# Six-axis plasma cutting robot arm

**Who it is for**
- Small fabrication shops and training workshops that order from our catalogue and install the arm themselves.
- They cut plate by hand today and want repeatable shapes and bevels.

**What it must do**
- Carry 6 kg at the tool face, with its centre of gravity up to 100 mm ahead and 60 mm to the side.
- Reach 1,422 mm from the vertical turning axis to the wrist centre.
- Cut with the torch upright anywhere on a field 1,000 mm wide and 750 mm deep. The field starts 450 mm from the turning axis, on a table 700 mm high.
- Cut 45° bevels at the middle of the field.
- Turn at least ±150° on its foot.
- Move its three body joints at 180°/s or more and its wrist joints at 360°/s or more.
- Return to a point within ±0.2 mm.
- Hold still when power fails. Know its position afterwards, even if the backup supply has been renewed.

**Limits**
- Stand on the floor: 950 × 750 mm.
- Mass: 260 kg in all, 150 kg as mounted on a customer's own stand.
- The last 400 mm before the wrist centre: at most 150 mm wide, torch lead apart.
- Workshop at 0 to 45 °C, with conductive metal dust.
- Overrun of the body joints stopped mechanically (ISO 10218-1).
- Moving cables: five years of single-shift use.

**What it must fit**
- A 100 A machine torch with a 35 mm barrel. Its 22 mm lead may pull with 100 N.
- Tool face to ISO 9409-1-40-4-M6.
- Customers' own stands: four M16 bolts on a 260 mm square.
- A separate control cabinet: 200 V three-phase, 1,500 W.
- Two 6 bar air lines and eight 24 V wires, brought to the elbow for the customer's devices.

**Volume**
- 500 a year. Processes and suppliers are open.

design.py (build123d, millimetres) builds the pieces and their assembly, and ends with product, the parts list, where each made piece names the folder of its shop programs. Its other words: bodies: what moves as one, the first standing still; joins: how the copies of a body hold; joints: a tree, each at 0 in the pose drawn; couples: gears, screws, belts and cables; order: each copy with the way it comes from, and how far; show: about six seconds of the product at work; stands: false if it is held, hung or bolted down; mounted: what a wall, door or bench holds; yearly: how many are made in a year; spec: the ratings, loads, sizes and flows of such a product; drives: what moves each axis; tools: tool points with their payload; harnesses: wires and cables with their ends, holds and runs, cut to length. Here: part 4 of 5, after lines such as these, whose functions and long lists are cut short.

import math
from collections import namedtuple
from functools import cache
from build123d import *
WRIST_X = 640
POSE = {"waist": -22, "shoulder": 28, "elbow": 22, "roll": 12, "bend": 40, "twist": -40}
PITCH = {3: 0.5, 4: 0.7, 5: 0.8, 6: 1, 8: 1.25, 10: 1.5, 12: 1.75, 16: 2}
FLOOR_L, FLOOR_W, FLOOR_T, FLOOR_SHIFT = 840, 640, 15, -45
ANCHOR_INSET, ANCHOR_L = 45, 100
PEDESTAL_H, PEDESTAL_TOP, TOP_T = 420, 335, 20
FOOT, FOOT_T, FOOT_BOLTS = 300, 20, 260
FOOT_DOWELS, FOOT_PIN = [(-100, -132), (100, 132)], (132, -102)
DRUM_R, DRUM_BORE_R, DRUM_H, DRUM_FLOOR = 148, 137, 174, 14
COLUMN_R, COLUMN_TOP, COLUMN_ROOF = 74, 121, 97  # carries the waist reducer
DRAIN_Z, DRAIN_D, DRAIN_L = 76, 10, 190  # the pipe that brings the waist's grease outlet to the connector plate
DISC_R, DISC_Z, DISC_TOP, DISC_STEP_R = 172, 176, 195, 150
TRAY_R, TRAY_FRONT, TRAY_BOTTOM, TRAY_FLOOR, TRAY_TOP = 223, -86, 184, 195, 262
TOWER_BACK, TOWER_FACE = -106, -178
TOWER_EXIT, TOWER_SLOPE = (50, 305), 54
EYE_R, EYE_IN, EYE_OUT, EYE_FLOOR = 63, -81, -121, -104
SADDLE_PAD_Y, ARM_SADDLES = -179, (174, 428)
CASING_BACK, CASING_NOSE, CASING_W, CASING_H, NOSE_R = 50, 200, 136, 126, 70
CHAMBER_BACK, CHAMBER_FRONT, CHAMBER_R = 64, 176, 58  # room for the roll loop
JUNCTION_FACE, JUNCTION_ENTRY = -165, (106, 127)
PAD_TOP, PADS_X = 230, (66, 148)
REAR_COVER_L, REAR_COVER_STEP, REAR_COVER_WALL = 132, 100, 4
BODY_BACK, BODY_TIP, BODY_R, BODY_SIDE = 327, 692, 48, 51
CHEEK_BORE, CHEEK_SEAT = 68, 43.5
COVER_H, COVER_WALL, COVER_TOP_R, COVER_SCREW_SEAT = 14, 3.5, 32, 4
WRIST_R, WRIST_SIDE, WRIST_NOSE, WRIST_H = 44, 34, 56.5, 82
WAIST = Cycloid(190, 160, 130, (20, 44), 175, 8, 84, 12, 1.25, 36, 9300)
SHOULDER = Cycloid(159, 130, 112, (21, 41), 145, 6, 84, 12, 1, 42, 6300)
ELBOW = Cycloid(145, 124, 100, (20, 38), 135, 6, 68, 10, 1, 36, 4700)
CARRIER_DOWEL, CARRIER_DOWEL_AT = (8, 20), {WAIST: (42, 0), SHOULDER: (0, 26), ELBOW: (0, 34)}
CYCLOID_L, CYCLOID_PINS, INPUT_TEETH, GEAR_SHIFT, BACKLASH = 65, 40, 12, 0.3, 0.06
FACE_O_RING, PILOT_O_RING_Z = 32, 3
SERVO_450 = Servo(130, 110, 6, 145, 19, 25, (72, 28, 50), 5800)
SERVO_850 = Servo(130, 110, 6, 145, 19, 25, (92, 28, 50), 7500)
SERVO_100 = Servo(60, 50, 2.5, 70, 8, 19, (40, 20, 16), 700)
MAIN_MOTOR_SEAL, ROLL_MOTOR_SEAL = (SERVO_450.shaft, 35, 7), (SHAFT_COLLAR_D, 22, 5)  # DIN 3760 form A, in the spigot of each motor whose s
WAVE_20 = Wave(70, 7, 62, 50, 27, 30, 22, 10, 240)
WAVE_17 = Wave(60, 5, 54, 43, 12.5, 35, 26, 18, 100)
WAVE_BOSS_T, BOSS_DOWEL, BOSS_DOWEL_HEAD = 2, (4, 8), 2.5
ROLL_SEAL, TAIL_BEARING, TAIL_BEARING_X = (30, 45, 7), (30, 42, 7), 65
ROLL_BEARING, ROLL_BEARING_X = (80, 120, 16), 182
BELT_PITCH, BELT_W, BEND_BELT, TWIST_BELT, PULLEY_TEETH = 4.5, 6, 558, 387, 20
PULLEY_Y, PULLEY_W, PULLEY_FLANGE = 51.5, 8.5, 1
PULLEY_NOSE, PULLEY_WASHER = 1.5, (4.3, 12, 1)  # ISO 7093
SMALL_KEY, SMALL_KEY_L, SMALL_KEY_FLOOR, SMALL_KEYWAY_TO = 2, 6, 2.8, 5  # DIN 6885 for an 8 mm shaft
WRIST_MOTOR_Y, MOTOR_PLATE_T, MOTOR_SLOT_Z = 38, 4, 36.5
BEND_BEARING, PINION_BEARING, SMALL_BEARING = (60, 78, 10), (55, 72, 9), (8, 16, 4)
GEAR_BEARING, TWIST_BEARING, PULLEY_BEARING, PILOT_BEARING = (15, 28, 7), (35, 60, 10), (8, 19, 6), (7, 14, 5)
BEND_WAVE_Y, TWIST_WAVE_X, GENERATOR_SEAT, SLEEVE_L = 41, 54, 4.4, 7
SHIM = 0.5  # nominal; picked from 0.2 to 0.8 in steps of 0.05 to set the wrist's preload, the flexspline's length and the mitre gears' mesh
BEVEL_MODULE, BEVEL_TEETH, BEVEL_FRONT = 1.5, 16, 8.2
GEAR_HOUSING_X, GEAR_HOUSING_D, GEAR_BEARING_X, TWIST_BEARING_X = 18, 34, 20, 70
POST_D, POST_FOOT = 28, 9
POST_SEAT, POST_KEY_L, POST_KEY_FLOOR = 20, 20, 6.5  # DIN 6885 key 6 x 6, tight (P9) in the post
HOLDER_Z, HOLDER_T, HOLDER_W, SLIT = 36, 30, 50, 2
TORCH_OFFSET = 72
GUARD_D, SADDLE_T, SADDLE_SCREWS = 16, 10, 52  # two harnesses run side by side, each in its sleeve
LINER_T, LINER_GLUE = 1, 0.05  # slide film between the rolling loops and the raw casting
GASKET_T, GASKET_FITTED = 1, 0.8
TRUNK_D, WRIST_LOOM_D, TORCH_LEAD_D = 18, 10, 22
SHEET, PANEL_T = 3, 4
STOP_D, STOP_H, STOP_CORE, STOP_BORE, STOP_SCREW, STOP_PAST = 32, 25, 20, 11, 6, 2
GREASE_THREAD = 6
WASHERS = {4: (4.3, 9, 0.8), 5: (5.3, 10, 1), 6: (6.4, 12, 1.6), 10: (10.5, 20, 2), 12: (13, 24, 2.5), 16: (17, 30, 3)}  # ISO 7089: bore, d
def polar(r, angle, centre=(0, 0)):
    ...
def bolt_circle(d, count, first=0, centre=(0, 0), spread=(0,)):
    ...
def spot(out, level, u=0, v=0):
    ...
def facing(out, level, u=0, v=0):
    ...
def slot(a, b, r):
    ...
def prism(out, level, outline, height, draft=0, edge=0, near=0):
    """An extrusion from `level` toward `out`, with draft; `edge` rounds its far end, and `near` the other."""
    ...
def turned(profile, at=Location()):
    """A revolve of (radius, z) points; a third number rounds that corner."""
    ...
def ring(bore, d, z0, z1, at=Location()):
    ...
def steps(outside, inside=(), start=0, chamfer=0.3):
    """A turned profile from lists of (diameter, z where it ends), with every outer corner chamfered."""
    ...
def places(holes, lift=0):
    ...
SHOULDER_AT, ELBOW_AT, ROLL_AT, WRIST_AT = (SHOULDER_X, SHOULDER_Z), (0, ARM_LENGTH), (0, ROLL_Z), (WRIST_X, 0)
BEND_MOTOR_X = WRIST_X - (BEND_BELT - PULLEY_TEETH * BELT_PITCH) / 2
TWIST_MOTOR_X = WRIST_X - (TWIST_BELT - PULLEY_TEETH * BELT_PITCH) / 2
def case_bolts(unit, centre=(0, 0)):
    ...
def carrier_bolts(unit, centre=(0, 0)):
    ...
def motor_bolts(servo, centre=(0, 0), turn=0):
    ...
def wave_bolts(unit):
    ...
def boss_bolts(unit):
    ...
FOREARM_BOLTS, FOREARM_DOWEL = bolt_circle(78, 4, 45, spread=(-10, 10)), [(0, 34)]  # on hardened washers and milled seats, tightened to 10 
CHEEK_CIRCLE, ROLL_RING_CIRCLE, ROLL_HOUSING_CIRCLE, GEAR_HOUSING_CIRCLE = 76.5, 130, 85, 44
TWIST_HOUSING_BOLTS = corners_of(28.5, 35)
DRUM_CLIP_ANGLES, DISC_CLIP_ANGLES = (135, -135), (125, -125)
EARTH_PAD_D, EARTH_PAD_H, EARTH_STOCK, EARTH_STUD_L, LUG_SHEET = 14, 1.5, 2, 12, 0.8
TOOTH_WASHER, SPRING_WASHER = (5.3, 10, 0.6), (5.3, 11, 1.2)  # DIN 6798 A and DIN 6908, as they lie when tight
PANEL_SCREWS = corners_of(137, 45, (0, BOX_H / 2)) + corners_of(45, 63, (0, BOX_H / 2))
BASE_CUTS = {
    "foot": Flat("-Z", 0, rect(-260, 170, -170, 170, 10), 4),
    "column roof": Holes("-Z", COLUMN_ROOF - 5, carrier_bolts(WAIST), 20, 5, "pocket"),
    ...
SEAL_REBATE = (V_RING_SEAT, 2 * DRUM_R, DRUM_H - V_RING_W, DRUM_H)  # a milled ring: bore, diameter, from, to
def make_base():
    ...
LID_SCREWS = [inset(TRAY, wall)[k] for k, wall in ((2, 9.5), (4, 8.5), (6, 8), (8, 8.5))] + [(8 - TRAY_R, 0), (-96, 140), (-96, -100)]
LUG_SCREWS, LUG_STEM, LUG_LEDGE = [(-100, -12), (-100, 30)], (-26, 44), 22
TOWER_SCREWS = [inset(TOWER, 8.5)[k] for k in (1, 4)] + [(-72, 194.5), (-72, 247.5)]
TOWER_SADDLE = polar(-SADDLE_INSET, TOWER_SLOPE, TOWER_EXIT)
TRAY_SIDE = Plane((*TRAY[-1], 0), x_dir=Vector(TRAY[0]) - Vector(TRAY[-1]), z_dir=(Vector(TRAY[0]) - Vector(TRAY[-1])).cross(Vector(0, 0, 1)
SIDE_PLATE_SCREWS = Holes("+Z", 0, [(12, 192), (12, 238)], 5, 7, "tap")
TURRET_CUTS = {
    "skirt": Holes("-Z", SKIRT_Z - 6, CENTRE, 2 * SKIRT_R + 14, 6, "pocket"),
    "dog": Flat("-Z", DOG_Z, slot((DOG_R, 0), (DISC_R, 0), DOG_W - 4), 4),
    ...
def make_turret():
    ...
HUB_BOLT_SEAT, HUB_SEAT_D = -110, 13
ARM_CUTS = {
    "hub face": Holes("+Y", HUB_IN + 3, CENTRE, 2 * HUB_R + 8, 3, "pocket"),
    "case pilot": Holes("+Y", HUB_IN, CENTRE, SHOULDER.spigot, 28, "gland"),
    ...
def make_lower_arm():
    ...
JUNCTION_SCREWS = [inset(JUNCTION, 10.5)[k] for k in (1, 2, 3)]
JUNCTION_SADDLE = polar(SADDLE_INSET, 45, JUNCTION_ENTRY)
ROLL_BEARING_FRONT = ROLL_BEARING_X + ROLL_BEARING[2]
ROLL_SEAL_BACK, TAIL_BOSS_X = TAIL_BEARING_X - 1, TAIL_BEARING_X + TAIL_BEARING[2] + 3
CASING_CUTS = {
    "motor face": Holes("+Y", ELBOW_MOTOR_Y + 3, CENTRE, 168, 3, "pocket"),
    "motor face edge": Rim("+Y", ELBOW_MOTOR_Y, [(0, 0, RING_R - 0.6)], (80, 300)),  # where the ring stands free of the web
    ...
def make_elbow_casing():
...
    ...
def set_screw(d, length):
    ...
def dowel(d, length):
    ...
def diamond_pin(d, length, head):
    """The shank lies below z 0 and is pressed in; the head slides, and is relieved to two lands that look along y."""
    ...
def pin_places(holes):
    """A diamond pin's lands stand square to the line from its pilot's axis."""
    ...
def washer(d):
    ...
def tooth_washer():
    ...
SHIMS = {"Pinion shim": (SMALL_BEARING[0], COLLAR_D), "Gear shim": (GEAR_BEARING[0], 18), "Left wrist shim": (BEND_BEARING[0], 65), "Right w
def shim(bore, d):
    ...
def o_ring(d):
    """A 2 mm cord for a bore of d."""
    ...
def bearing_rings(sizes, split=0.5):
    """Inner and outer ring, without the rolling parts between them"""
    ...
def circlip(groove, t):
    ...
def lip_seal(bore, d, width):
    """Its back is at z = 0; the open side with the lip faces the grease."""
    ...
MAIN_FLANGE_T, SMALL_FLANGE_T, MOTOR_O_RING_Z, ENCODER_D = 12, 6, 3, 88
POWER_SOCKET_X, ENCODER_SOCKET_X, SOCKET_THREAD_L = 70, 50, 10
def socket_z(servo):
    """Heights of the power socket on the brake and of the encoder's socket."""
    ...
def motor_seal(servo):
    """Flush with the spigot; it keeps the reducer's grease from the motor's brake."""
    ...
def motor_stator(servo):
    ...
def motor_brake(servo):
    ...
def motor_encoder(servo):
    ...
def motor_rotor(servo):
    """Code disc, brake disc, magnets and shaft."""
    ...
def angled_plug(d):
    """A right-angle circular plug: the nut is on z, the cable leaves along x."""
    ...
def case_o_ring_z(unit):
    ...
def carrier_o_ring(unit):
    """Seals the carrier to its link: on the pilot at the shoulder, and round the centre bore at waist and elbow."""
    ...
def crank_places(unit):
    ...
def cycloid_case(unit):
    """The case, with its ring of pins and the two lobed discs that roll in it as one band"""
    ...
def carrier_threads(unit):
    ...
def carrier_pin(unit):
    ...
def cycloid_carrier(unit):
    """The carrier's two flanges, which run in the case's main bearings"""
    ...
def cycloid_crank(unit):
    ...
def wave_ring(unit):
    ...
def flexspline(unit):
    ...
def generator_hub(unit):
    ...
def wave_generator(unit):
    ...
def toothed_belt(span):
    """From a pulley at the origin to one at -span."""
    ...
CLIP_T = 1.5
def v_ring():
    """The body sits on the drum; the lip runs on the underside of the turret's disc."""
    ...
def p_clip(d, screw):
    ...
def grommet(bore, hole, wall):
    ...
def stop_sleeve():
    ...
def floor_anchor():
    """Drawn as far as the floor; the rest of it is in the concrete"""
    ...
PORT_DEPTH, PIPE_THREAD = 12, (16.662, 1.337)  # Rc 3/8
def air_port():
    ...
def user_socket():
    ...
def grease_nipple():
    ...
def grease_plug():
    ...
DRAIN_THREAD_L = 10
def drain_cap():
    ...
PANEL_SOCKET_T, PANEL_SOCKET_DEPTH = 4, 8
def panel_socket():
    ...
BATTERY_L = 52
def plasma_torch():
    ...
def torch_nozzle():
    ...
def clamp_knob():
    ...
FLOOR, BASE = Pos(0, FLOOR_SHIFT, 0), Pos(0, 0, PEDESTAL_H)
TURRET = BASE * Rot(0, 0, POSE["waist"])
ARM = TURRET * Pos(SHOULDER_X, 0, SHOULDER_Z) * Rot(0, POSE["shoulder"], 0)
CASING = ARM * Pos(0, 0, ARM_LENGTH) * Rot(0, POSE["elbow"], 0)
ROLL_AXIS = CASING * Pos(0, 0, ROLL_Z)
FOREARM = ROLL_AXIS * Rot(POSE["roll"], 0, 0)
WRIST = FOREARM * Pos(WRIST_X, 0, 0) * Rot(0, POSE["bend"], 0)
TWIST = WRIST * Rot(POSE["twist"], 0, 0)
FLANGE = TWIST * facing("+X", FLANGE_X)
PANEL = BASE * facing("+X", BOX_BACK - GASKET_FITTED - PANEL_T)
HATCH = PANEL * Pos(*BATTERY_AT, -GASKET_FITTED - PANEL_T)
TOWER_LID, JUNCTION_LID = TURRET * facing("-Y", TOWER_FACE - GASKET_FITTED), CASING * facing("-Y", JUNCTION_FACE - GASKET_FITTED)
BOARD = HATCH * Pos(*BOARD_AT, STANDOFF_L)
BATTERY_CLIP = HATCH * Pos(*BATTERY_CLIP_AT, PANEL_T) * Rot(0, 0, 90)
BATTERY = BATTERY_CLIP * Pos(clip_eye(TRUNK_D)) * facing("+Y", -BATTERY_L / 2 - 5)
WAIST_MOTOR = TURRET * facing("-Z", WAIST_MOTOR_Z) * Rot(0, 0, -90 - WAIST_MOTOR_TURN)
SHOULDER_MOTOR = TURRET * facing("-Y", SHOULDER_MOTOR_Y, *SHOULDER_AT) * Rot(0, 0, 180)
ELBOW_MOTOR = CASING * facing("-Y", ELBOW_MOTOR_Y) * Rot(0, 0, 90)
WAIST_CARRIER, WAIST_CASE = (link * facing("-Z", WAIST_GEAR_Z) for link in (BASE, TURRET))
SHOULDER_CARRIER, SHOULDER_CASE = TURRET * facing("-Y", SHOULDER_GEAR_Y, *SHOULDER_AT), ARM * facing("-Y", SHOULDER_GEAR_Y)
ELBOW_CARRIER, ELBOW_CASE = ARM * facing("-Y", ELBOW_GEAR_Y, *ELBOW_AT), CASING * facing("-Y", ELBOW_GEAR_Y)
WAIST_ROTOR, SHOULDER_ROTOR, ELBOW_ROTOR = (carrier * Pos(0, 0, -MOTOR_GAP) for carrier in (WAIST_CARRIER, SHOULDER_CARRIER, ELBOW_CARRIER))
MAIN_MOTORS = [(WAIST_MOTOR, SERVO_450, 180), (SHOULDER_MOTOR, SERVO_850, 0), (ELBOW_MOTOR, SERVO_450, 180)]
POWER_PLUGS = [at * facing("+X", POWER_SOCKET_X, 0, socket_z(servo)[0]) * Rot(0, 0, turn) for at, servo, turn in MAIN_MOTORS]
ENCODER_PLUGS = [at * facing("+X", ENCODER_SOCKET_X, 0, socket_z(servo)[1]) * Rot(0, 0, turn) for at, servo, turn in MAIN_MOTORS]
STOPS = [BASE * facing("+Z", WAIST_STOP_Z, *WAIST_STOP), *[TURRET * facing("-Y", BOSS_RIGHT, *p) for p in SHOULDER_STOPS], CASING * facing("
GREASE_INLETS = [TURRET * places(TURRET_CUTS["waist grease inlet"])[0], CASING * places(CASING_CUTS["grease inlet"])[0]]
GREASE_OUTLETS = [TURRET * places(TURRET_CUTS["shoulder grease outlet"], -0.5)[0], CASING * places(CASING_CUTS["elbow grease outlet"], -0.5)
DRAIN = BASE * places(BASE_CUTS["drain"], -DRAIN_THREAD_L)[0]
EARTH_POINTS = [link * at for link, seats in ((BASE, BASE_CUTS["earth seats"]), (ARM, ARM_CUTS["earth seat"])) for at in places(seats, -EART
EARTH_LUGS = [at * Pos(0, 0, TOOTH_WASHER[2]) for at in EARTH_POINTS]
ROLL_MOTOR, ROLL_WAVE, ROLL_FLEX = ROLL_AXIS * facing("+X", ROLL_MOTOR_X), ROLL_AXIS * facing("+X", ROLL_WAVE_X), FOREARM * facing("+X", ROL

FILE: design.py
ROLL_SHAFT_AT, KEEPER_AT, ROLL_RING_AT = FOREARM * facing("+X", ROLL_SHAFT_X), FOREARM * facing("+X", ROLL_BEARING_X - KEEPER_T), ROLL_AXIS * facing("+X", ROLL_BEARING_FRONT)
BEND_MOTOR, TWIST_MOTOR = FOREARM * facing("+Y", WRIST_MOTOR_Y, BEND_MOTOR_X), FOREARM * facing("-Y", -WRIST_MOTOR_Y, TWIST_MOTOR_X)
SMALL_MOTORS = [ROLL_MOTOR, BEND_MOTOR, TWIST_MOTOR]
LEFT, RIGHT = FOREARM * facing("+Y", 0, WRIST_X), FOREARM * facing("-Y", 0, WRIST_X)  # outward along the bend axis
BEND_WAVE, BEND_FLEX = FOREARM * facing("-Y", BEND_WAVE_Y, WRIST_X), WRIST * facing("-Y", BEND_WAVE_Y)
NOSE = WRIST * facing("+X", 0)
BEVEL_GEAR_AT, TWIST_HOUSING_AT = NOSE * Rot(0, 0, 180 / BEVEL_TEETH - POSE["bend"]), NOSE * Pos(0, 0, WRIST_NOSE)
TWIST_WAVE, TWIST_FLEX = NOSE * Pos(0, 0, TWIST_WAVE_X), TWIST * facing("+X", TWIST_WAVE_X)
WRIST_PORTS = [link * places(cuts[name], -1)[0] for link, cuts, names in (  # a nipple takes the inlet plug's place for greasing
    (CASING, CASING_CUTS, ("roll gear inlet", "roll gear vent")), (WRIST, WRIST_CUTS, ("bend grease inlet", "bend grease vent", "mitre grease inlet")),
    (TWIST_HOUSING_AT, TWIST_HOUSING_CUTS, ("grease inlet", "grease vent"))) for name in names]
PULLEYS = [side * Pos(0, 0, PULLEY_Y) for side in (LEFT, RIGHT)] + [at * Pos(0, 0, PULLEY_Y - WRIST_MOTOR_Y) for at in (BEND_MOTOR, TWIST_MOTOR)]
GENERATOR_ENDS = [ROLL_WAVE * Pos(0, 0, generator_hub(WAVE_20)), BEND_WAVE * Pos(0, 0, BEND_WAVE_Y - PILOT_BEARING_Y), TWIST_WAVE * Pos(0, 0, GENERATOR_SEAT)]
HOLDER_AT = FLANGE * Pos(0, 0, HOLDER_Z)

# What holds the harness
DRUM_CLIPS = [BASE * facing("+Z", DRUM_FLOOR + LINER_T, *p) * Rot(0, 0, a) for p, a in zip(BASE_CUTS["clip"].points, DRUM_CLIP_ANGLES)]
DISC_CLIPS = [TURRET * facing("-Z", DISC_Z, *p) * Rot(0, 0, -a) for p, a in zip(TURRET_CUTS["clip"].points, DISC_CLIP_ANGLES)]
CHAMBER_CLIP = CASING * facing("+X", CHAMBER_BACK, *CASING_CUTS["clip"].points[0]) * Rot(0, 0, 90)
SHAFT_CLIP = KEEPER_AT * facing("-Z", -CLIP_POST_L, *CLIP_POST_AT) * Rot(0, 0, -90)
LEAD_CLIP = CASING * facing("+Z", PAD_TOP + LEAD_BRACKET.t, *LEAD_CLIP_AT) * Rot(0, 0, 90)
SADDLES = [link * Plane(spot("Y", y, *at), x_dir=spot("Y", 0, *polar(1, slope - 90)), z_dir=spot("Y", 0, *polar(1, slope))).location * Pos(0, 0, -SADDLE_T / 2) for link, y, at, slope in (
    (TURRET, TOWER_FACE, TOWER_SADDLE, TOWER_SLOPE), (ARM, SADDLE_PAD_Y, (0, ARM_SADDLES[0]), 90), (ARM, SADDLE_PAD_Y, (0, ARM_SADDLES[1]), 90), (CASING, JUNCTION_FACE, JUNCTION_SADDLE, 45))]
BUSHES = [at * (Rot(0, 180, 0) if k % 2 else Pos(0, 0, SADDLE_T)) for k, at in enumerate(SADDLES)]  # each head faces its loop

# Screws by their job: cap (ISO 4762), button head (ISO 7380) or cap with a captive washer (ISO 10644), thread, length, how many.
# Cap screws are class 12.9. The earth studs are locked by their washers; all others go in with medium thread locker, and the grease plugs with thread sealant.
CAP, BUTTON, SEMS = "ISO4762", "ISO7380", "ISO10644"
SCREWS = {
    "Foot bolt": (CAP, 16, 40, 4), "Panel screw": (BUTTON, 5, 12, 8), "Socket screw": (BUTTON, 4, 8, 8), "Hatch screw": (BUTTON, 4, 10, 4), "Board screw": (BUTTON, 3, 6, 4),
    "Battery clip screw": (CAP, 3, 5, 1), "Clip screw": (BUTTON, 5, 8, 5), "Chamber clip screw": (BUTTON, 4, 6, 1),
    "Waist carrier bolt": (CAP, 12, 35, 6), "Waist case bolt": (CAP, 8, 40, 16), "Motor bolt": (CAP, 8, 25, 12), "Input gear screw": (CAP, 5, 35, 3),
    "Shoulder carrier bolt": (SEMS, 12, 30, 6), "Hub bolt": (SEMS, 6, 70, 16), "Elbow carrier bolt": (SEMS, 10, 35, 6), "Elbow case bolt": (CAP, 6, 30, 16),
    "Lid screw": (BUTTON, 5, 10, 7), "Lug screw": (CAP, 10, 35, 2), "Tower screw": (BUTTON, 5, 10, 4), "Cover saddle screw": (BUTTON, 4, 12, 4), "Arm saddle screw": (BUTTON, 4, 16, 4),
    "Junction screw": (CAP, 4, 10, 3), "Rear cover screw": (CAP, 4, 12, 4), "Bracket bolt": (CAP, 6, 16, 2), "Vent screw": (BUTTON, 5, 8, 1),
    "Roll ring screw": (CAP, 4, 12, 8), "Keeper screw": (CAP, 4, 16, 12), "Clip post screw": (CAP, 4, 25, 1), "Roll housing screw": (CAP, 4, 14, 4), "Roll motor screw": (CAP, 4, 12, 4),
    "Roll spline screw": (CAP, 3, 12, 8), "Roll boss screw": (CAP, 4, 10, 6), "Generator screw": (BUTTON, 4, 8, 3), "Forearm bolt": (SEMS, 6, 25, 8),
    "Wrist motor screw": (CAP, 4, 10, 8), "Motor plate screw": (CAP, 4, 12, 4), "Cheek screw": (CAP, 4, 10, 8), "Bend spline screw": (CAP, 3, 16, 8), "Bend boss screw": (CAP, 4, 10, 6),
    "Side cover screw": (CAP, 5, 12, 12), "Gear housing screw": (CAP, 4, 12, 4), "Twist spline screw": (CAP, 3, 10, 8), "Twist boss screw": (CAP, 4, 20, 6),
    "Twist housing screw": (CAP, 5, 25, 4), "Bearing cover screw": (CAP, 4, 12, 4), "Tool bolt": (CAP, 6, 16, 4), "Torch clamp screw": (CAP, 6, 45, 1),
    "Post screw": (CAP, 8, 16, 1), "Stop screw": (CAP, STOP_SCREW, 20, 4), "Hood screw": (BUTTON, 4, 6, 2), "Side plate screw": (BUTTON, 5, 8, 2), "Pulley screw": (BUTTON, 4, 8, 4),
}


def screws(name, link, seats):
    """That screw on each of the seats: places, or (the way its head faces, the level under it, points)."""
    standard, d, length, _ = SCREWS[name]
    seats = [facing(*seats[:2], *p) for p in seats[2]] if isinstance(seats, tuple) else seats
    return [link * seat * {CAP: cap_screw, BUTTON: button_screw, SEMS: washer_screw}[standard](d, length) for seat in seats]


def up(z):
    return Pos(0, 0, z)


if __name__ == "__main__":
    here = Location()
    gear, saddle, bush, side_cover, motor_plate = make_input_gear(), make_cable_saddle(), make_saddle_bush(), make_side_cover(), make_motor_plate()
    pulley, motor_pulley, pulley_key, pulley_washer = make_pulley(), make_motor_pulley(), small_key(), ring(*PULLEY_WASHER[:2], 0, PULLEY_WASHER[2])
    cranks = {unit: cycloid_crank(unit) for unit in (WAIST, SHOULDER, ELBOW)}
    socket, port, user, plug, nipple, outlet_plug = panel_socket(), air_port(), user_socket(), grease_plug(), grease_nipple(), set_screw(GREASE_THREAD, 6)
    stop_pin, sleeve, anchor, face_o_ring = make_stop_pin(), stop_sleeve(), floor_anchor(), o_ring(FACE_O_RING)
    power_plug, encoder_plug = angled_plug(23), angled_plug(17)
    small_inner, small_outer = bearing_rings(SMALL_BEARING, 0.45)
    gear_inner, gear_outer = bearing_rings(GEAR_BEARING, 0.325)
    pulley_inner, pulley_outer = bearing_rings(PULLEY_BEARING, 0.32)
    gear_bearings = [NOSE * up(GEAR_BEARING_X), NOSE * up(GEAR_BEARING_X + GEAR_BEARING[2])]
    port_places = [[PANEL * facing("-Z", 0, *p) for p in BASE_PORTS], [JUNCTION_LID * Pos(*p, SHEET) for p in ARM_PORTS]]
    assembly = Compound(children=[
        FLOOR * make_floor_plate(),  # Floor plate-1
        *[FLOOR * Pos(*p, FLOOR_T) * anchor for p in ANCHORS],  # Floor anchor
        up(FLOOR_T) * make_pedestal_tube(),  # Pedestal tube-1
        up(PEDESTAL_H - TOP_T) * make_top_plate(),  # Top plate-1
        *[BASE * Pos(*p, -14) * dowel(16, 30) for p in FOOT_DOWELS],  # Base dowel
        BASE * make_base(),  # Base-1
        BASE * up(DRUM_FLOOR) * make_floor_liner(),  # Floor liner-1
        BASE * make_well_liner(),  # Well liner-1
        BASE * up(SEAL_REBATE[2]) * v_ring(),  # Waist seal-1
        *[BASE * Pos(*p, FOOT_T) * washer(16) for p in BASE_CUTS["foot bolts"].points],  # Foot washer
        *screws("Foot bolt", BASE, ("+Z", FOOT_T + 3, BASE_CUTS["foot bolts"].points)),  # Foot bolt
        *[at * tooth_washer() for at in EARTH_POINTS],  # Earth tooth washer
        *[at * up(LUG_SHEET + WASHERS[5][2] + SPRING_WASHER[2]) * earth_stud() for at in EARTH_LUGS],  # Earth stud
        DRAIN * ring(6, DRAIN_D, 0, DRAIN_L),  # Drain pipe-1
        DRAIN * up(DRAIN_L - DRAIN_THREAD_L + 2) * drain_cap(),  # Drain cap-1
        PANEL * facing("-Z", 0, 0, DRAIN_Z) * grommet(DRAIN_D, DRAIN_GROMMET_D, PANEL_T),  # Drain grommet-1
        PANEL * make_connector_plate(),  # Connector plate-1
        PANEL * up(PANEL_T) * make_connector_gasket(),  # Connector gasket-1
        *screws("Panel screw", PANEL, ("-Z", 0, PANEL_SCREWS)),  # Panel screw
        *[PANEL * facing("-Z", 0, *p) * socket for p in SOCKETS],  # Cabinet socket
        *screws("Socket screw", PANEL, ("-Z", -PANEL_SOCKET_T, SOCKET_SCREWS)),  # Socket screw
        *[at * port for three in port_places for at in three[:2]],  # Air port
        *[three[2] * user for three in port_places],  # User socket
        HATCH * make_battery_plate(),  # Battery plate-1
        HATCH * up(PANEL_T) * make_battery_gasket(),  # Battery gasket-1
        *screws("Hatch screw", HATCH, ("-Z", 0, BATTERY_PLATE_SCREWS)),  # Hatch screw
        *[BOARD * Pos(*p, -STANDOFF_L) * ring(3, 4.2, 0, STANDOFF_L) for p in BOARD_HOLES],  # Standoff
        BOARD * make_battery_board(),  # Battery board-1
        *screws("Board screw", BOARD, ("+Z", BOARD_T, BOARD_HOLES)),  # Board screw
        BATTERY * turned(steps([(TRUNK_D, BATTERY_L)], chamfer=1)),  # Battery-1
        BATTERY_CLIP * p_clip(TRUNK_D, 3),  # Battery clip-1
        *screws("Battery clip screw", BATTERY_CLIP, [up(CLIP_T)]),  # Battery clip screw
        *[at * p_clip(TRUNK_D, 5) for at in DRUM_CLIPS + DISC_CLIPS],  # Trunk clip
        *screws("Clip screw", here, [at * up(CLIP_T) for at in (*DRUM_CLIPS, *DISC_CLIPS, LEAD_CLIP)]),  # Clip screw
        WAIST_CARRIER * cycloid_carrier(WAIST),  # Waist reducer carrier-1
        *[WAIST_CARRIER * Pos(*p) * cranks[WAIST] for p in crank_places(WAIST)],  # Waist reducer crank
        WAIST_CASE * cycloid_case(WAIST),  # Waist reducer case-1
        WAIST_CASE * up(case_o_ring_z(WAIST)) * o_ring(WAIST.spigot),  # Waist O-ring-1
        *screws("Waist carrier bolt", BASE, ("-Z", COLUMN_ROOF, carrier_bolts(WAIST))),  # Waist carrier bolt
        *screws("Waist case bolt", WAIST_CASE, ("+Z", WAIST.flange[1], case_bolts(WAIST))),  # Waist case bolt
        TURRET * make_turret(),  # Turret-1
        *[at * motor_stator(SERVO_450) for at in (WAIST_MOTOR, ELBOW_MOTOR)],  # Main motor stator
        *[at * motor_brake(SERVO_450) for at in (WAIST_MOTOR, ELBOW_MOTOR)],  # Main motor brake
        *[at * motor_encoder(SERVO_450) for at in (WAIST_MOTOR, ELBOW_MOTOR)],  # Main motor encoder
        *[at * motor_rotor(SERVO_450) for at in (WAIST_ROTOR, ELBOW_ROTOR)],  # Main motor rotor
        *[at * motor_seal(SERVO_450) for at in (WAIST_MOTOR, ELBOW_MOTOR)],  # Main motor seal
        SHOULDER_MOTOR * motor_stator(SERVO_850),  # Shoulder motor stator-1
        SHOULDER_MOTOR * motor_brake(SERVO_850),  # Shoulder motor brake-1
        SHOULDER_MOTOR * motor_encoder(SERVO_850),  # Shoulder motor encoder-1
        SHOULDER_ROTOR * motor_rotor(SERVO_850),  # Shoulder motor rotor-1
        SHOULDER_MOTOR * motor_seal(SERVO_850),  # Shoulder motor seal-1
        *[at * up(MOTOR_O_RING_Z) * o_ring(servo.spigot) for at, servo, _ in MAIN_MOTORS],  # Motor O-ring
        *[s for at, servo, _ in MAIN_MOTORS for s in screws("Motor bolt", at, ("-Z", -MAIN_FLANGE_T, motor_bolts(servo)))],  # Motor bolt
        *[at * power_plug for at in POWER_PLUGS],  # Power plug
        *[at * encoder_plug for at in ENCODER_PLUGS],  # Encoder plug
        WAIST_ROTOR * up(INPUT_GEAR_Z) * make_waist_input_gear(),  # Waist input gear-1
        *[at * up(INPUT_GEAR_Z) * gear for at in (SHOULDER_ROTOR, ELBOW_ROTOR)],  # Input gear
        *screws("Input gear screw", here, [at * up(INPUT_GEAR_Z + INPUT_GEAR_L) for at in (WAIST_ROTOR, SHOULDER_ROTOR, ELBOW_ROTOR)]),  # Input gear screw
        *[at * stop_pin for at in STOPS],  # Stop pin
        *[at * sleeve for at in STOPS],  # Stop sleeve
        *screws("Stop screw", here, [at * up(STOP_SCREW_SEAT) for at in STOPS]),  # Stop screw
        *[at * carrier_pin(unit) * diamond_pin(*CARRIER_DOWEL, CARRIER_DOWEL[1] / 2) for at, unit in ((WAIST_CARRIER, WAIST), (SHOULDER_CARRIER, SHOULDER), (ELBOW_CARRIER, ELBOW))],  # Carrier dowel
        *[at * nipple for at in GREASE_INLETS],  # Grease nipple
        *[at * outlet_plug for at in GREASE_OUTLETS],  # Outlet plug
        *[at * outlet_plug for at in WRIST_PORTS],  # Port plug
        *[at * carrier_o_ring(unit) * face_o_ring for at, unit in ((WAIST_CARRIER, WAIST), (ELBOW_CARRIER, ELBOW))],  # Face O-ring
        SHOULDER_CARRIER * carrier_o_ring(SHOULDER) * o_ring(SHOULDER.carrier),  # Pilot O-ring-1
        TURRET * up(TRAY_TOP) * make_tray_lid(),  # Tray lid-1
        *screws("Lid screw", TURRET, ("+Z", TRAY_TOP + SHEET, LID_SCREWS)),  # Lid screw
        TURRET * Pos(*LID_GROMMET, TRAY_TOP + SHEET) * grommet(13, LID_GROMMET_D, SHEET),  # Lid grommet-1
        TURRET * up(TRAY_TOP + SHEET) * make_lead_hood(),  # Lead hood-1
        *screws("Hood screw", TURRET, ("+Z", TRAY_TOP + SHEET + HOOD_T, HOOD_SCREWS)),  # Hood screw
        TURRET * TRAY_SIDE * make_side_plate(),  # Side plate-1
        *screws("Side plate screw", TURRET * TRAY_SIDE, places(SIDE_PLATE_SCREWS, SIDE_PLATE.t)),  # Side plate screw
        TURRET * Pos(LUG_X, 0, TRAY_TOP + SHEET) * make_lifting_lug(),  # Lifting lug-1
        *screws("Lug screw", TURRET, ("+Z", TRAY_TOP + SHEET + LUG_T, LUG_SCREWS)),  # Lug screw
        TOWER_LID * up(-GASKET_T) * make_tower_gasket(),  # Tower gasket-1
        TOWER_LID * make_tower_cover(),  # Tower cover-1
        *screws("Tower screw", TOWER_LID, ("+Z", SHEET, TOWER_SCREWS)),  # Tower screw
        *[at * saddle for at in SADDLES],  # Cable saddle
        *[at * bush for at in BUSHES],  # Saddle bush
        *[s for at in SADDLES[::3] for s in screws("Cover saddle screw", at, places(SADDLE.drilled["screws"], SHEET + GASKET_FITTED))],  # Cover saddle screw
        *screws("Arm saddle screw", ARM, places(ARM_CUTS["saddle screw seats"], -ARM_CUTS["saddle screw seats"].depth)),  # Arm saddle screw
        SHOULDER_CARRIER * cycloid_carrier(SHOULDER),  # Shoulder reducer carrier-1
        *[SHOULDER_CARRIER * Pos(*p) * cranks[SHOULDER] for p in crank_places(SHOULDER)],  # Shoulder reducer crank
        SHOULDER_CASE * cycloid_case(SHOULDER),  # Shoulder reducer case-1
        SHOULDER_CASE * up(case_o_ring_z(SHOULDER)) * o_ring(SHOULDER.spigot),  # Shoulder O-ring-1
        *screws("Shoulder carrier bolt", TURRET, places(TURRET_CUTS["carrier bolts"], WASHERS[12][2])),  # Shoulder carrier bolt
        ARM * make_lower_arm(),  # Lower arm-1
        *screws("Hub bolt", ARM, ("-Y", HUB_BOLT_SEAT - WASHERS[6][2], case_bolts(SHOULDER))),  # Hub bolt
        *[ARM * places(ARM_CUTS[name])[0] * plug for name in ("hub grease port", "eye grease port")],  # Grease plug
        ELBOW_CARRIER * cycloid_carrier(ELBOW),  # Elbow reducer carrier-1
        *[ELBOW_CARRIER * Pos(*p) * cranks[ELBOW] for p in crank_places(ELBOW)],  # Elbow reducer crank
        ELBOW_CASE * cycloid_case(ELBOW),  # Elbow reducer case-1
        ELBOW_CASE * up(case_o_ring_z(ELBOW)) * o_ring(ELBOW.spigot),  # Elbow O-ring-1
        *screws("Elbow carrier bolt", ARM, ("-Y", EYE_FLOOR - WASHERS[10][2], carrier_bolts(ELBOW, ELBOW_AT))),  # Elbow carrier bolt
        *screws("Elbow case bolt", ELBOW_CASE, ("+Z", ELBOW.flange[1], case_bolts(ELBOW))),  # Elbow case bolt
        CASING * make_elbow_casing(),  # Elbow casing-1
        ROLL_AXIS * facing("+X", 0) * make_chamber_liner(),  # Chamber liner-1
        JUNCTION_LID * up(-GASKET_T) * make_junction_gasket(),  # Junction gasket-1
        JUNCTION_LID * make_junction_cover(),  # Junction cover-1
        *screws("Junction screw", JUNCTION_LID, ("+Z", SHEET, JUNCTION_SCREWS)),  # Junction screw
        ROLL_AXIS * facing("-X", CASING_BACK) * make_rear_cover(),  # Rear cover-1
        ROLL_AXIS * facing("-X", CASING_BACK) * REAR_PLUG_AT * grommet(0, REAR_PLUG.d, REAR_COVER_WALL + 0.7),  # Blanking plug-1
        *screws("Rear cover screw", CASING, places(CASING_CUTS["cover screws"], REAR_COVER_CUTS["screws"].depth)),  # Rear cover screw
        CASING * places(CASING_CUTS["elbow lead way"])[0] * grommet(9, 16, 11),  # Casing grommet-1
        *screws("Vent screw", CASING, places(CASING_CUTS["grease vent"])),  # Vent screw
        CASING * up(PAD_TOP) * make_lead_bracket(),  # Lead bracket-1
        *screws("Bracket bolt", CASING, places(CASING_CUTS["pad holes"], LEAD_BRACKET.t)[:2]),  # Bracket bolt
        LEAD_CLIP * p_clip(TORCH_LEAD_D, 5),  # Torch lead clip-1
        *[at * motor_stator(SERVO_100) for at in SMALL_MOTORS],  # Wrist motor stator
        *[at * motor_brake(SERVO_100) for at in SMALL_MOTORS],  # Wrist motor brake
        *[at * motor_encoder(SERVO_100) for at in SMALL_MOTORS],  # Wrist motor encoder
        *[at * motor_rotor(SERVO_100) for at in SMALL_MOTORS],  # Wrist motor rotor
        ROLL_MOTOR * motor_seal(SERVO_100),  # Roll motor seal-1
        *screws("Roll motor screw", ROLL_MOTOR, ("-Z", -SMALL_FLANGE_T, motor_bolts(SERVO_100))),  # Roll motor screw
        ROLL_MOTOR * make_roll_housing(),  # Roll housing-1
        *screws("Roll housing screw", CASING, places(CASING_CUTS["housing screws"], ROLL_HOUSING_CUTS["flange screws"].depth)),  # Roll housing screw
        ROLL_WAVE * wave_ring(WAVE_20),  # Roll circular spline-1
        ROLL_WAVE * wave_generator(WAVE_20),  # Roll wave generator-1
        ROLL_FLEX * flexspline(WAVE_20),  # Roll flexspline-1
        *screws("Roll spline screw", ROLL_WAVE, ("+Z", WAVE_20.ring_t, wave_bolts(WAVE_20))),  # Roll spline screw
        *screws("Roll boss screw", ROLL_FLEX, ("-Z", WAVE_20.length - WAVE_BOSS_T, boss_bolts(WAVE_20))),  # Roll boss screw
        *[at * washer(4) for at in GENERATOR_ENDS],  # Generator washer
        *screws("Generator screw", here, [at * up(WASHERS[4][2]) for at in GENERATOR_ENDS]),  # Generator screw
        ROLL_AXIS * facing("-X", ROLL_SEAL_BACK) * lip_seal(*ROLL_SEAL),  # Roll shaft seal-1
        FOREARM * facing("+X", TAIL_BEARING_X) * bearing_rings(TAIL_BEARING)[0],  # Tail bearing inner ring-1
        ROLL_AXIS * facing("+X", TAIL_BEARING_X) * bearing_rings(TAIL_BEARING)[1],  # Tail bearing outer ring-1
        *[link * at * diamond_pin(*BOSS_DOWEL, BOSS_DOWEL_HEAD) for link, holes in ((ROLL_SHAFT_AT, ROLL_SHAFT_CUTS["boss dowels"]), (WRIST, WRIST_CUTS["boss dowels"])) for at in pin_places(holes)],  # Boss dowel
        ROLL_SHAFT_AT * make_roll_shaft(),  # Roll shaft-1
        FOREARM * facing("+X", ROLL_BEARING_X) * bearing_rings(ROLL_BEARING)[0],  # Roll bearing inner ring-1
        ROLL_AXIS * facing("+X", ROLL_BEARING_X) * bearing_rings(ROLL_BEARING)[1],  # Roll bearing outer ring-1
        KEEPER_AT * make_roll_keeper(),  # Roll keeper-1

        *screws("Keeper screw", KEEPER_AT, ("-Z", 0, KEEPER_SCREWS)),  # Keeper screw
        KEEPER_AT * facing("-Z", 0, *CLIP_POST_AT) * make_clip_post(),  # Clip post-1
        *[at * p_clip(WRIST_LOOM_D, 4) for at in (CHAMBER_CLIP, SHAFT_CLIP)],  # Loom clip
        *screws("Chamber clip screw", CHAMBER_CLIP, [up(CLIP_T)]),  # Chamber clip screw
        *screws("Clip post screw", SHAFT_CLIP, [up(CLIP_T)]),  # Clip post screw
        ROLL_RING_AT * make_roll_bearing_ring(),  # Roll bearing ring-1
        ROLL_RING_AT * facing("-Z", 10) * lip_seal(ROLL_SHOULDER, 110, 8),  # Roll bearing seal-1
        *screws("Roll ring screw", ROLL_RING_AT, places(ROLL_RING_CUTS["heads"], -ROLL_RING_CUTS["heads"].depth)),  # Roll ring screw
        ROLL_SHAFT_AT * places(ROLL_SHAFT_CUTS["dowel"], -6)[0] * dowel(5, 12),  # Forearm dowel-1
        FOREARM * make_forearm(),  # Forearm-1
        *screws("Forearm bolt", FOREARM, ("+X", FOREARM_SEAT_X + WASHERS[6][2], FOREARM_BOLTS)),  # Forearm bolt
        *[side * up(BODY_SIDE) * side_cover for side in (LEFT, RIGHT)],  # Side cover
        *[s for side in (LEFT, RIGHT) for s in screws("Side cover screw", side, ("+Z", BODY_SIDE + COVER_SCREW_SEAT, COVER_CUTS["screws"].points))],  # Side cover screw
        *[at * motor_plate for at in (BEND_MOTOR, TWIST_MOTOR * Rot(0, 0, 180))],  # Motor plate
        *[s for at in SMALL_MOTORS[1:] for s in screws("Wrist motor screw", at, ("-Z", -SMALL_FLANGE_T, motor_bolts(SERVO_100)))],  # Wrist motor screw
        *[s for out in ("+Y", "-Y") for s in screws("Motor plate screw", FOREARM, places(FOREARM_CUTS[f"motor screws {out}"], MOTOR_PLATE_T))],  # Motor plate screw
        *[at * pulley for at in PULLEYS[:2]],  # Pulley
        *[at * motor_pulley for at in PULLEYS[2:]],  # Motor pulley
        *[at * up(-PULLEY_NOSE) * pulley_key for at in PULLEYS[:2]],  # Pulley key
        *[at * up(PULLEY_HUB) * pulley_washer for at in PULLEYS],  # Pulley washer
        *screws("Pulley screw", here, [at * up(PULLEY_HUB + PULLEY_WASHER[2]) for at in PULLEYS]),  # Pulley screw
        LEFT * up(PULLEY_Y + (PULLEY_W - BELT_W) / 2) * toothed_belt(WRIST_X - BEND_MOTOR_X),  # Bend belt-1
        RIGHT * up(PULLEY_Y + (PULLEY_W - BELT_W) / 2) * toothed_belt(WRIST_X - TWIST_MOTOR_X),  # Twist belt-1
        RIGHT * up(PINION_BEARING_Y + SMALL_BEARING[2]) * make_pulley_spacer(),  # Pulley spacer-1
        *[side * up(OUTER_BEARING_Y) * pulley_inner for side in (LEFT, RIGHT)],  # Input bearing inner ring
        *[side * up(OUTER_BEARING_Y) * pulley_outer for side in (LEFT, RIGHT)],  # Input bearing outer ring
        LEFT * up(OUTER_BEARING_Y - CAP_CIRCLIP_T) * circlip(CAP_GROOVE, CAP_CIRCLIP_T),  # Input circlip-1
        LEFT * up(PILOT_BEARING_Y + PILOT_BEARING[2]) * make_generator_sleeve(),  # Generator sleeve-1
        LEFT * up(PILOT_BEARING_Y) * bearing_rings(PILOT_BEARING, 0.35)[0],  # Pilot bearing inner ring-1
        LEFT * up(PILOT_BEARING_Y) * bearing_rings(PILOT_BEARING, 0.35)[1],  # Pilot bearing outer ring-1
        RIGHT * up(PINION_BEARING_Y) * small_inner,  # Pinion bearing inner ring-1
        RIGHT * up(PINION_BEARING_Y) * small_outer,  # Pinion bearing outer ring-1
        RIGHT * up(PINION_BEARING_Y - SHIM) * shim(*SHIMS["Pinion shim"]),  # Pinion shim-1
        NOSE * up(GEAR_BEARING_X - SHIM) * shim(*SHIMS["Gear shim"]),  # Gear shim-1
        LEFT * up(WRIST_SIDE) * shim(*SHIMS["Left wrist shim"]),  # Left wrist shim-1
        RIGHT * up(WRIST_SIDE) * shim(*SHIMS["Right wrist shim"]),  # Right wrist shim-1
        LEFT * up(BEND_BEARING_Y) * make_bend_housing(),  # Bend housing-1
        RIGHT * up(PINION_BEARING_Y) * make_pinion_housing(),  # Pinion housing-1
        *[s for side in (LEFT, RIGHT) for s in screws("Cheek screw", side, ("+Z", CHEEK_SEAT + CHEEK_FLANGE_T, bolt_circle(CHEEK_CIRCLE, 4, 45)))],  # Cheek screw
        LEFT * up(BEND_WAVE_Y) * make_bend_input_cap(),  # Bend input cap-1
        LEFT * up(BEND_WAVE_Y) * make_bend_input_shaft(),  # Bend input shaft-1
        BEND_WAVE * wave_ring(WAVE_17),  # Bend circular spline-1
        BEND_WAVE * wave_generator(WAVE_17),  # Bend wave generator-1
        BEND_FLEX * flexspline(WAVE_17),  # Bend flexspline-1
        *screws("Bend spline screw", BEND_WAVE, ("-Z", -INPUT_CAP_T, wave_bolts(WAVE_17))),  # Bend spline screw
        *screws("Bend boss screw", BEND_FLEX, ("-Z", WAVE_17.length - WAVE_BOSS_T, boss_bolts(WAVE_17))),  # Bend boss screw
        LEFT * up(BEND_BEARING_Y) * bearing_rings(BEND_BEARING)[0],  # Left wrist bearing inner ring-1
        LEFT * up(BEND_BEARING_Y) * bearing_rings(BEND_BEARING)[1],  # Left wrist bearing outer ring-1
        RIGHT * up(PINION_BEARING_Y) * bearing_rings(PINION_BEARING)[0],  # Right wrist bearing inner ring-1
        RIGHT * up(PINION_BEARING_Y) * bearing_rings(PINION_BEARING)[1],  # Right wrist bearing outer ring-1
        WRIST * make_wrist_body(),  # Wrist body-1
        RIGHT * make_bevel_pinion(),  # Bevel pinion-1
        BEVEL_GEAR_AT * make_bevel_gear(),  # Bevel gear-1
        NOSE * up(GEAR_HOUSING_X) * make_gear_housing(),  # Gear housing-1
        *screws("Gear housing screw", NOSE * up(GEAR_HOUSING_X), places(GEAR_HOUSING_CUTS["screws"])),  # Gear housing screw
        *[at * gear_inner for at in gear_bearings],  # Gear bearing inner ring
        *[at * gear_outer for at in gear_bearings],  # Gear bearing outer ring
        NOSE * up(NUT_X) * circlip(CIRCLIP_GROOVE, CIRCLIP_T),  # Circlip-1
        NOSE * up(NUT_X) * make_bearing_nut(),  # Bearing nut-1
        TWIST_WAVE * wave_ring(WAVE_17),  # Twist circular spline-1
        BEVEL_GEAR_AT * up(TWIST_WAVE_X) * wave_generator(WAVE_17),  # Twist wave generator-1
        TWIST_FLEX * flexspline(WAVE_17),  # Twist flexspline-1
        *screws("Twist spline screw", TWIST_WAVE, ("-Z", 0, wave_bolts(WAVE_17))),  # Twist spline screw
        *screws("Twist boss screw", TWIST_FLEX, ("-Z", WAVE_17.length - WAVE_BOSS_T, boss_bolts(WAVE_17))),  # Twist boss screw
        TWIST_HOUSING_AT * make_twist_housing(),  # Twist housing-1
        *screws("Twist housing screw", TWIST_HOUSING_AT, ("+Z", TWIST_FLANGE_T, TWIST_HOUSING_BOLTS)),  # Twist housing screw
        TWIST * facing("+X", TWIST_BEARING_X) * bearing_rings(TWIST_BEARING)[0],  # Twist bearing inner ring-1
        NOSE * up(TWIST_BEARING_X) * bearing_rings(TWIST_BEARING)[1],  # Twist bearing outer ring-1
        NOSE * up(TWIST_CAP_X) * make_twist_bearing_cover(),  # Twist bearing cover-1
        *screws("Bearing cover screw", NOSE * up(TWIST_CAP_X), places(TWIST_CAP_CUTS["heads"], -TWIST_CAP_CUTS["heads"].depth)),  # Bearing cover screw
        NOSE * facing("-Z", TWIST_CAP_X + TWIST_CAP_T) * lip_seal(TOOL_SPIGOT, 58, 4),  # Flange seal-1
        TWIST * facing("+X", OUTPUT_X) * make_output_shaft(),  # Output shaft-1
        FLANGE * make_tool_flange(),  # Tool flange-1
        FLANGE * Pos(*TOOL_DOWEL[0], -6) * dowel(6, 12),  # Tool dowel-1
        FLANGE * make_torch_post(),  # Torch post-1
        *screws("Tool bolt", FLANGE, ("+Z", POST_FOOT, TOOL_BOLTS)),  # Tool bolt
        HOLDER_AT * make_torch_holder(),  # Torch holder-1
        FLANGE * Pos(POST_KEY_FLOOR, 0, POST_KEY_Z) * prism("+X", 0, slot(*bolt_circle(POST_KEY_L - KEY_W, 2, 90), KEY_W / 2), KEY_W),  # Post key-1
        HOLDER_AT * up(HOLDER_T) * ring(*END_WASHER[:2], 0, END_WASHER[2]),  # End washer-1
        *screws("Post screw", HOLDER_AT, [up(HOLDER_T + END_WASHER[2])]),  # Post screw
        HOLDER_AT * places(HOLDER_CUTS["screw ways"])[0] * clamp_knob(),  # Clamp knob-1
        *screws("Torch clamp screw", HOLDER_AT, places(HOLDER_CUTS["screw ways"])[1:]),  # Torch clamp screw
        FLANGE * Pos(TORCH_OFFSET, 0, 0) * plasma_torch(),  # Torch-1
        FLANGE * Pos(TORCH_OFFSET, 0, 0) * torch_nozzle(),  # Torch nozzle-1
    ])


# ---------------------------------------------------------------- the product

def at(link, x=0, y=0, z=0):
    return [round(c, 4) for c in (link * Pos(x, y, z)).position]


def way(link, x=0, y=0, z=0):
    return [round(c, 7) for c in (link * Pos(x, y, z)).position - link.position]


def copies(name, *numbers):
    """Those copies of a piece; with no numbers, all of a screw."""
    return [f"{name}-{k}" for k in numbers or range(1, SCREWS[name][3] + 1 if name in SCREWS else 2)]


def every(*names):
    return [copy for name in names for copy in (copies(name) if isinstance(name, str) else copies(name[0], *range(name[1], name[-1] + 1)))]


BLUE, BLACK = "#0a62e0 paint", "black paint"
CAST, BAR, MILD, SHEET_STEEL, C45, GEAR_STEEL = "aluminium A356", "aluminium 6061-T6", "mild steel S235", "steel DC01", "steel C45", "case-hardening steel 16MnCr5"
MADE = [
    (MILD, BLACK, ["Floor plate", "Pedestal tube", "Top plate"]), ("cast iron", BLUE, ["Base"]), ("structural steel S355", "#f0c400 paint", ["Lifting lug"]), (BAR, BLACK, ["Lead bracket"]),
    (CAST, BLUE, ["Turret", "Lower arm", "Elbow casing", "Rear cover", "Forearm", "Side cover", "Wrist body"]), (BAR, BLUE, ["Twist housing"]),
    (SHEET_STEEL, BLUE, ["Connector plate", "Battery plate", "Tray lid", "Lead hood", "Side plate", "Tower cover", "Junction cover"]), (SHEET_STEEL, "zinc steel", ["Motor plate"]),
    (C45, BLUE, ["Roll bearing ring", "Twist bearing cover"]), (GEAR_STEEL, "steel", ["Waist input gear", "Input gear", "Bevel pinion", "Bevel gear"]),
    (C45, "blackened steel", ["Roll shaft", "Roll keeper", "Bend housing", "Bend input shaft", "Generator sleeve", "Pulley spacer", "Bearing nut", "Output shaft"]), (C45, "nickel", ["Tool flange", "Torch post"]),
    (BAR, "aluminium", ["Roll housing", "Clip post", "Pinion housing", "Bend input cap", "Gear housing", "Pulley", "Motor pulley", "Cable saddle", "Torch holder"]), ("FR4", "green plastic", ["Battery board"]),
    ("structural steel S355", "blackened steel", ["Stop pin"]), ("PET", "white plastic", ["Floor liner", "Well liner", "Chamber liner"]),
    ("rubber NBR", "black rubber", ["Connector gasket", "Battery gasket", "Tower gasket", "Junction gasket", "Saddle bush"]),
]


def bought(name, finish, grams=None, material="steel", threads=None):
    return {"bought": name, "finish": finish, "material": material, **({"grams": round(grams)} if grams else {}), **({"threads": threads} if threads else {})}


def thread(male, d, start, end, pitch=None):
    return {"male": male, "d": d, "pitch": pitch or PITCH[d], "from": list(start), "to": list(end)}


def axial(male, d, z0, z1, pitch=None):
    return [thread(male, d, (0, 0, z0), (0, 0, z1), pitch)]


def ratio(unit):
    return 1 + CYCLOID_PINS * unit.crank_teeth // INPUT_TEETH


def motor_pieces(name, servo, rating):
    sold_as, main = f"AC servo motor 200 V {rating} with 24 V brake and absolute encoder", servo is not SERVO_100
    if main:
        sold_as += ", shaft seal {}x{}x{} fitted".format(*MAIN_MOTOR_SEAL)
    seal = {f"{name} seal": bought(sold_as, "black rubber", 7, "rubber NBR")} if main else {}
    sockets = [[thread(True, d, (x, 0, z), (x + SOCKET_THREAD_L, 0, z), 1)] if main else None for d, x, z in zip((23, 17), (POWER_SOCKET_X, ENCODER_SOCKET_X), socket_z(servo))]
    return {f"{name} stator": bought(sold_as, BLACK, 0.55 * servo.grams), f"{name} brake": bought(sold_as, BLACK, 0.2 * servo.grams, threads=sockets[0]),
            f"{name} encoder": bought(sold_as, BLACK, 0.05 * servo.grams, "aluminium", sockets[1]),
            f"{name} rotor": bought(sold_as, "steel", 0.2 * servo.grams, threads=axial(False, 5 if main else 4, servo.shaft_l, servo.shaft_l - 12)), **seal}


def cycloid_pieces(name, unit, rated):
    sold_as, taps = f"two-stage cycloidal reducer {unit.d} across, {rated} N m, {ratio(unit)}:1, with main bearings and lip seal", carrier_threads(unit)
    case_taps = [thread(False, unit.bolt, (*p, unit.flange[1]), (*p, unit.flange[0])) for p in case_bolts(unit)] if unit is SHOULDER else None
    return {f"{name} reducer case": bought(sold_as, BLUE if unit is ELBOW else "blackened steel", 0.47 * unit.grams, threads=case_taps),
            f"{name} reducer carrier": bought(sold_as, "steel", 0.49 * unit.grams, threads=[thread(False, taps.d, at(p), at(p, z=-taps.depth)) for p in places(taps)]),
            f"{name} reducer crank": bought(sold_as, "steel", 0.02 * unit.grams), f"{name} O-ring": {"bought": f"ORING {unit.spigot - 4}x2"}}


def wave_pieces(name, unit, size):
    return {f"{name} {part}": bought(f"strain wave reducer set {size}", "steel", share * unit.grams) for part, share in (("circular spline", 0.44), ("flexspline", 0.15), ("wave generator", 0.41))}


def bearing_pieces(name, sold_as, grams):
    return {f"{name} inner ring": bought(sold_as, "steel", 0.45 * grams), f"{name} outer ring": bought(sold_as, "steel", 0.55 * grams)}


PIECES = {
    **{name: {"folder": name.lower().replace(" ", "_"), "material": material, "finish": finish} for material, finish, names in MADE for name in names},
    **{name: {"bought": f"{standard} M{d}x{length}"} for name, (standard, d, length, _) in SCREWS.items() if standard != SEMS},
    **motor_pieces("Main motor", SERVO_450, "450 W 2.86 N m (8.9 peak), to 5000 rpm,"), **motor_pieces("Shoulder motor", SERVO_850, "850 W 5.39 N m (13.8 peak), to 5000 rpm,"),
    **motor_pieces("Wrist motor", SERVO_100, "100 W 0.318 N m (0.95 peak), to 6000 rpm,"),
    **cycloid_pieces("Waist", WAIST, 412), **cycloid_pieces("Shoulder", SHOULDER, 412), **cycloid_pieces("Elbow", ELBOW, 167),
    **wave_pieces("Roll", WAVE_20, "size 20, 80:1"), **wave_pieces("Bend", WAVE_17, "size 17 flat, 80:1"), **wave_pieces("Twist", WAVE_17, "size 17 flat, 50:1"),
    **bearing_pieces("Roll bearing", "sealed cross-roller bearing 80x120x16 with grease groove", 700), **bearing_pieces("Twist bearing", "cross-roller bearing 35x60x10", 130),
    **bearing_pieces("Left wrist bearing", "sealed ball bearing 6812-2RS C4, 60x78x10", 105), **bearing_pieces("Right wrist bearing", "sealed ball bearing 6811-2RS C4, 55x72x9", 83),
    **bearing_pieces("Pinion bearing", "sealed ball bearing 8x16x4, narrow type", 4), **bearing_pieces("Pilot bearing", "shielded ball bearing 7x14x5", 3),
    **bearing_pieces("Tail bearing", "sealed ball bearing 6806, 30x42x7", 25), **bearing_pieces("Input bearing", "sealed ball bearing 698-2RS, 8x19x6, contact lips on both sides", 7),
    **{f"Gear bearing {side} ring": {"bought": "BEARING 6902"} for side in ("inner", "outer")},
    "Pulley key": bought(f"parallel key DIN 6885 A {SMALL_KEY}x{SMALL_KEY}x{SMALL_KEY_L}", "steel"), "Pulley washer": bought("large washer ISO 7093 {}x{}x{}, 300 HV".format(*PULLEY_WASHER), "zinc steel"),
    **{name: bought(f"precision shim ring {bore}x{d}x{SHIM}", "steel") for name, (bore, d) in SHIMS.items()},
    **{name: bought(f"socket cap screw M{d}x{length} with captive hardened washer", "blackened steel", threads=axial(True, d, -WASHERS[d][2], -length))
       for name, (standard, d, length, _) in SCREWS.items() if standard == SEMS},
    **{name: bought("diamond locating pin {}x{}, hardened and ground, shank p6".format(*size), "steel") for name, size in (("Carrier dowel", CARRIER_DOWEL), ("Boss dowel", BOSS_DOWEL))},
    "Port plug": {"bought": f"ISO4026 M{GREASE_THREAD}x6"},
    "Post key": bought(f"parallel key DIN 6885 A {KEY_W}x{KEY_W}x{POST_KEY_L}", "steel"), "End washer": bought("large washer DIN 440 {}x{}x{}".format(*END_WASHER), "zinc steel"),
    "Input circlip": {**bought("internal circlip DIN 472 19x1", "blackened steel", 1, "spring steel"), "flexible": True},
    "Drain pipe": bought(f"lubrication extension pipe M10x1 x {DRAIN_L}", "zinc steel", threads=axial(True, DRAIN_D, DRAIN_THREAD_L, 0, 1) + axial(True, DRAIN_D, DRAIN_L - DRAIN_THREAD_L, DRAIN_L, 1)),
    "Drain cap": bought("screw cap M10x1", "zinc steel", threads=axial(False, DRAIN_D, 0, DRAIN_THREAD_L - 2, 1)), "Drain grommet": bought("grommet 10x16", "black rubber", 2, "rubber NBR"),
    "Motor O-ring": {"bought": f"ORING {SERVO_450.spigot - 4}x2"}, "Base dowel": {"bought": "ISO2338 16x30"}, "Forearm dowel": {"bought": "ISO2338 5x12"}, "Tool dowel": {"bought": "ISO2338 6x12"},
    "Earth tooth washer": bought("serrated lock washer DIN 6798 A 5.3", "zinc steel"),
    "Earth stud": bought(f"screw and washer assembly DIN 6900-5: cap screw M5x{EARTH_STUD_L} with captive conical spring washer and plain washer", "zinc steel",
                         threads=axial(True, 5, -WASHERS[5][2] - SPRING_WASHER[2], -EARTH_STUD_L)),
    "Foot washer": {"bought": "ISO7089 M16"}, "Generator washer": {"bought": "ISO7089 M4"}, "Standoff": {"bought": "STANDOFF M3x8"},
    "Roll motor seal": bought("lip seal {}x{}x{}".format(*ROLL_MOTOR_SEAL), "black rubber", 3, "rubber NBR"),
    "Roll shaft seal": bought("lip seal 30x45x7", "black rubber", 8, "rubber NBR"), "Roll bearing seal": bought("lip seal 90x110x8", "black rubber", 35, "rubber NBR"),
    "Flange seal": bought("lip seal 50x58x4", "black rubber", 5, "rubber NBR"), "Circlip": {**bought("internal circlip DIN 472 28x1.2", "blackened steel", 2, "spring steel"), "flexible": True},
    "Bend belt": bought(f"toothed belt S4.5M {BEND_BELT} x {BELT_W}", "black rubber", 9, "rubber CR"), "Twist belt": bought(f"toothed belt S4.5M {TWIST_BELT} x {BELT_W}", "black rubber", 6, "rubber CR"),
    "Face O-ring": {"bought": f"ORING {FACE_O_RING - 4}x2"}, "Pilot O-ring": {"bought": f"ORING {SHOULDER.carrier - 4}x2"}, "Outlet plug": {"bought": f"ISO4026 M{GREASE_THREAD}x6"},
    "Stop sleeve": bought(f"polyurethane buffer tube {STOP_D}x{STOP_CORE}, 95 Shore A, cut to length", "#0a62e0 plastic", 15, "TPU"),
    "Floor anchor": {**bought(f"concrete screw 16x{ANCHOR_L}, hexagon flange head", "zinc steel"), "hosted": True},  # goes into the shop's floor
    "Cabinet socket": bought("heavy-duty connector, 72 crimp contacts 10 A 250 V, size 16B bulkhead housing with lever", "grey paint", 210, "aluminium"),
    "Air port": bought("bulkhead union Rc 3/8 to 6 mm push-in", "nickel", 30, "brass", axial(False, PIPE_THREAD[0], 14, 4, PIPE_THREAD[1]) + axial(True, 16, 0, -6, 1)),
    "User socket": bought("circular panel socket 8-way with cap", "black plastic", 35, "brass", axial(True, 16, 0, -6, 1)),
    "Power plug": bought("M23 angled power plug 6-way", BLACK, 110, "zinc", axial(False, 23, 0, SOCKET_THREAD_L, 1)),
    "Encoder plug": bought("M17 angled signal plug 7-way", BLACK, 60, "zinc", axial(False, 17, 0, SOCKET_THREAD_L, 1)),
    "Battery": bought("primary encoder battery ER17505 3.6 V 3.6 Ah with lead and fuse", "#7a2a8c plastic", 26, "PVC"),
    "Battery clip": bought(f"P-clip {TRUNK_D}", "zinc steel", 6), "Trunk clip": bought(f"P-clip {TRUNK_D}, rubber lined", "zinc steel", 7),
    "Loom clip": bought(f"P-clip {WRIST_LOOM_D}, rubber lined", "zinc steel", 4), "Torch lead clip": bought(f"P-clip {TORCH_LEAD_D}, rubber lined", "zinc steel", 9),
    "Waist seal": bought("V-ring seal VL 275", "black rubber", 35, "rubber NBR"), "Blanking plug": bought(f"blanking grommet {REAR_PLUG.d}", "black rubber", 2, "rubber NBR"),
    "Lid grommet": bought("split grommet 13x20", "black rubber", 3, "rubber NBR"), "Casing grommet": bought("grommet 9x16", "black rubber", 3, "rubber NBR"),
    "Grease nipple": bought("grease nipple M6", "zinc steel", 3, threads=axial(True, 6, 0, -5)), "Grease plug": bought("screw plug M10", "zinc steel", 9, threads=axial(True, 10, 0, -8)),
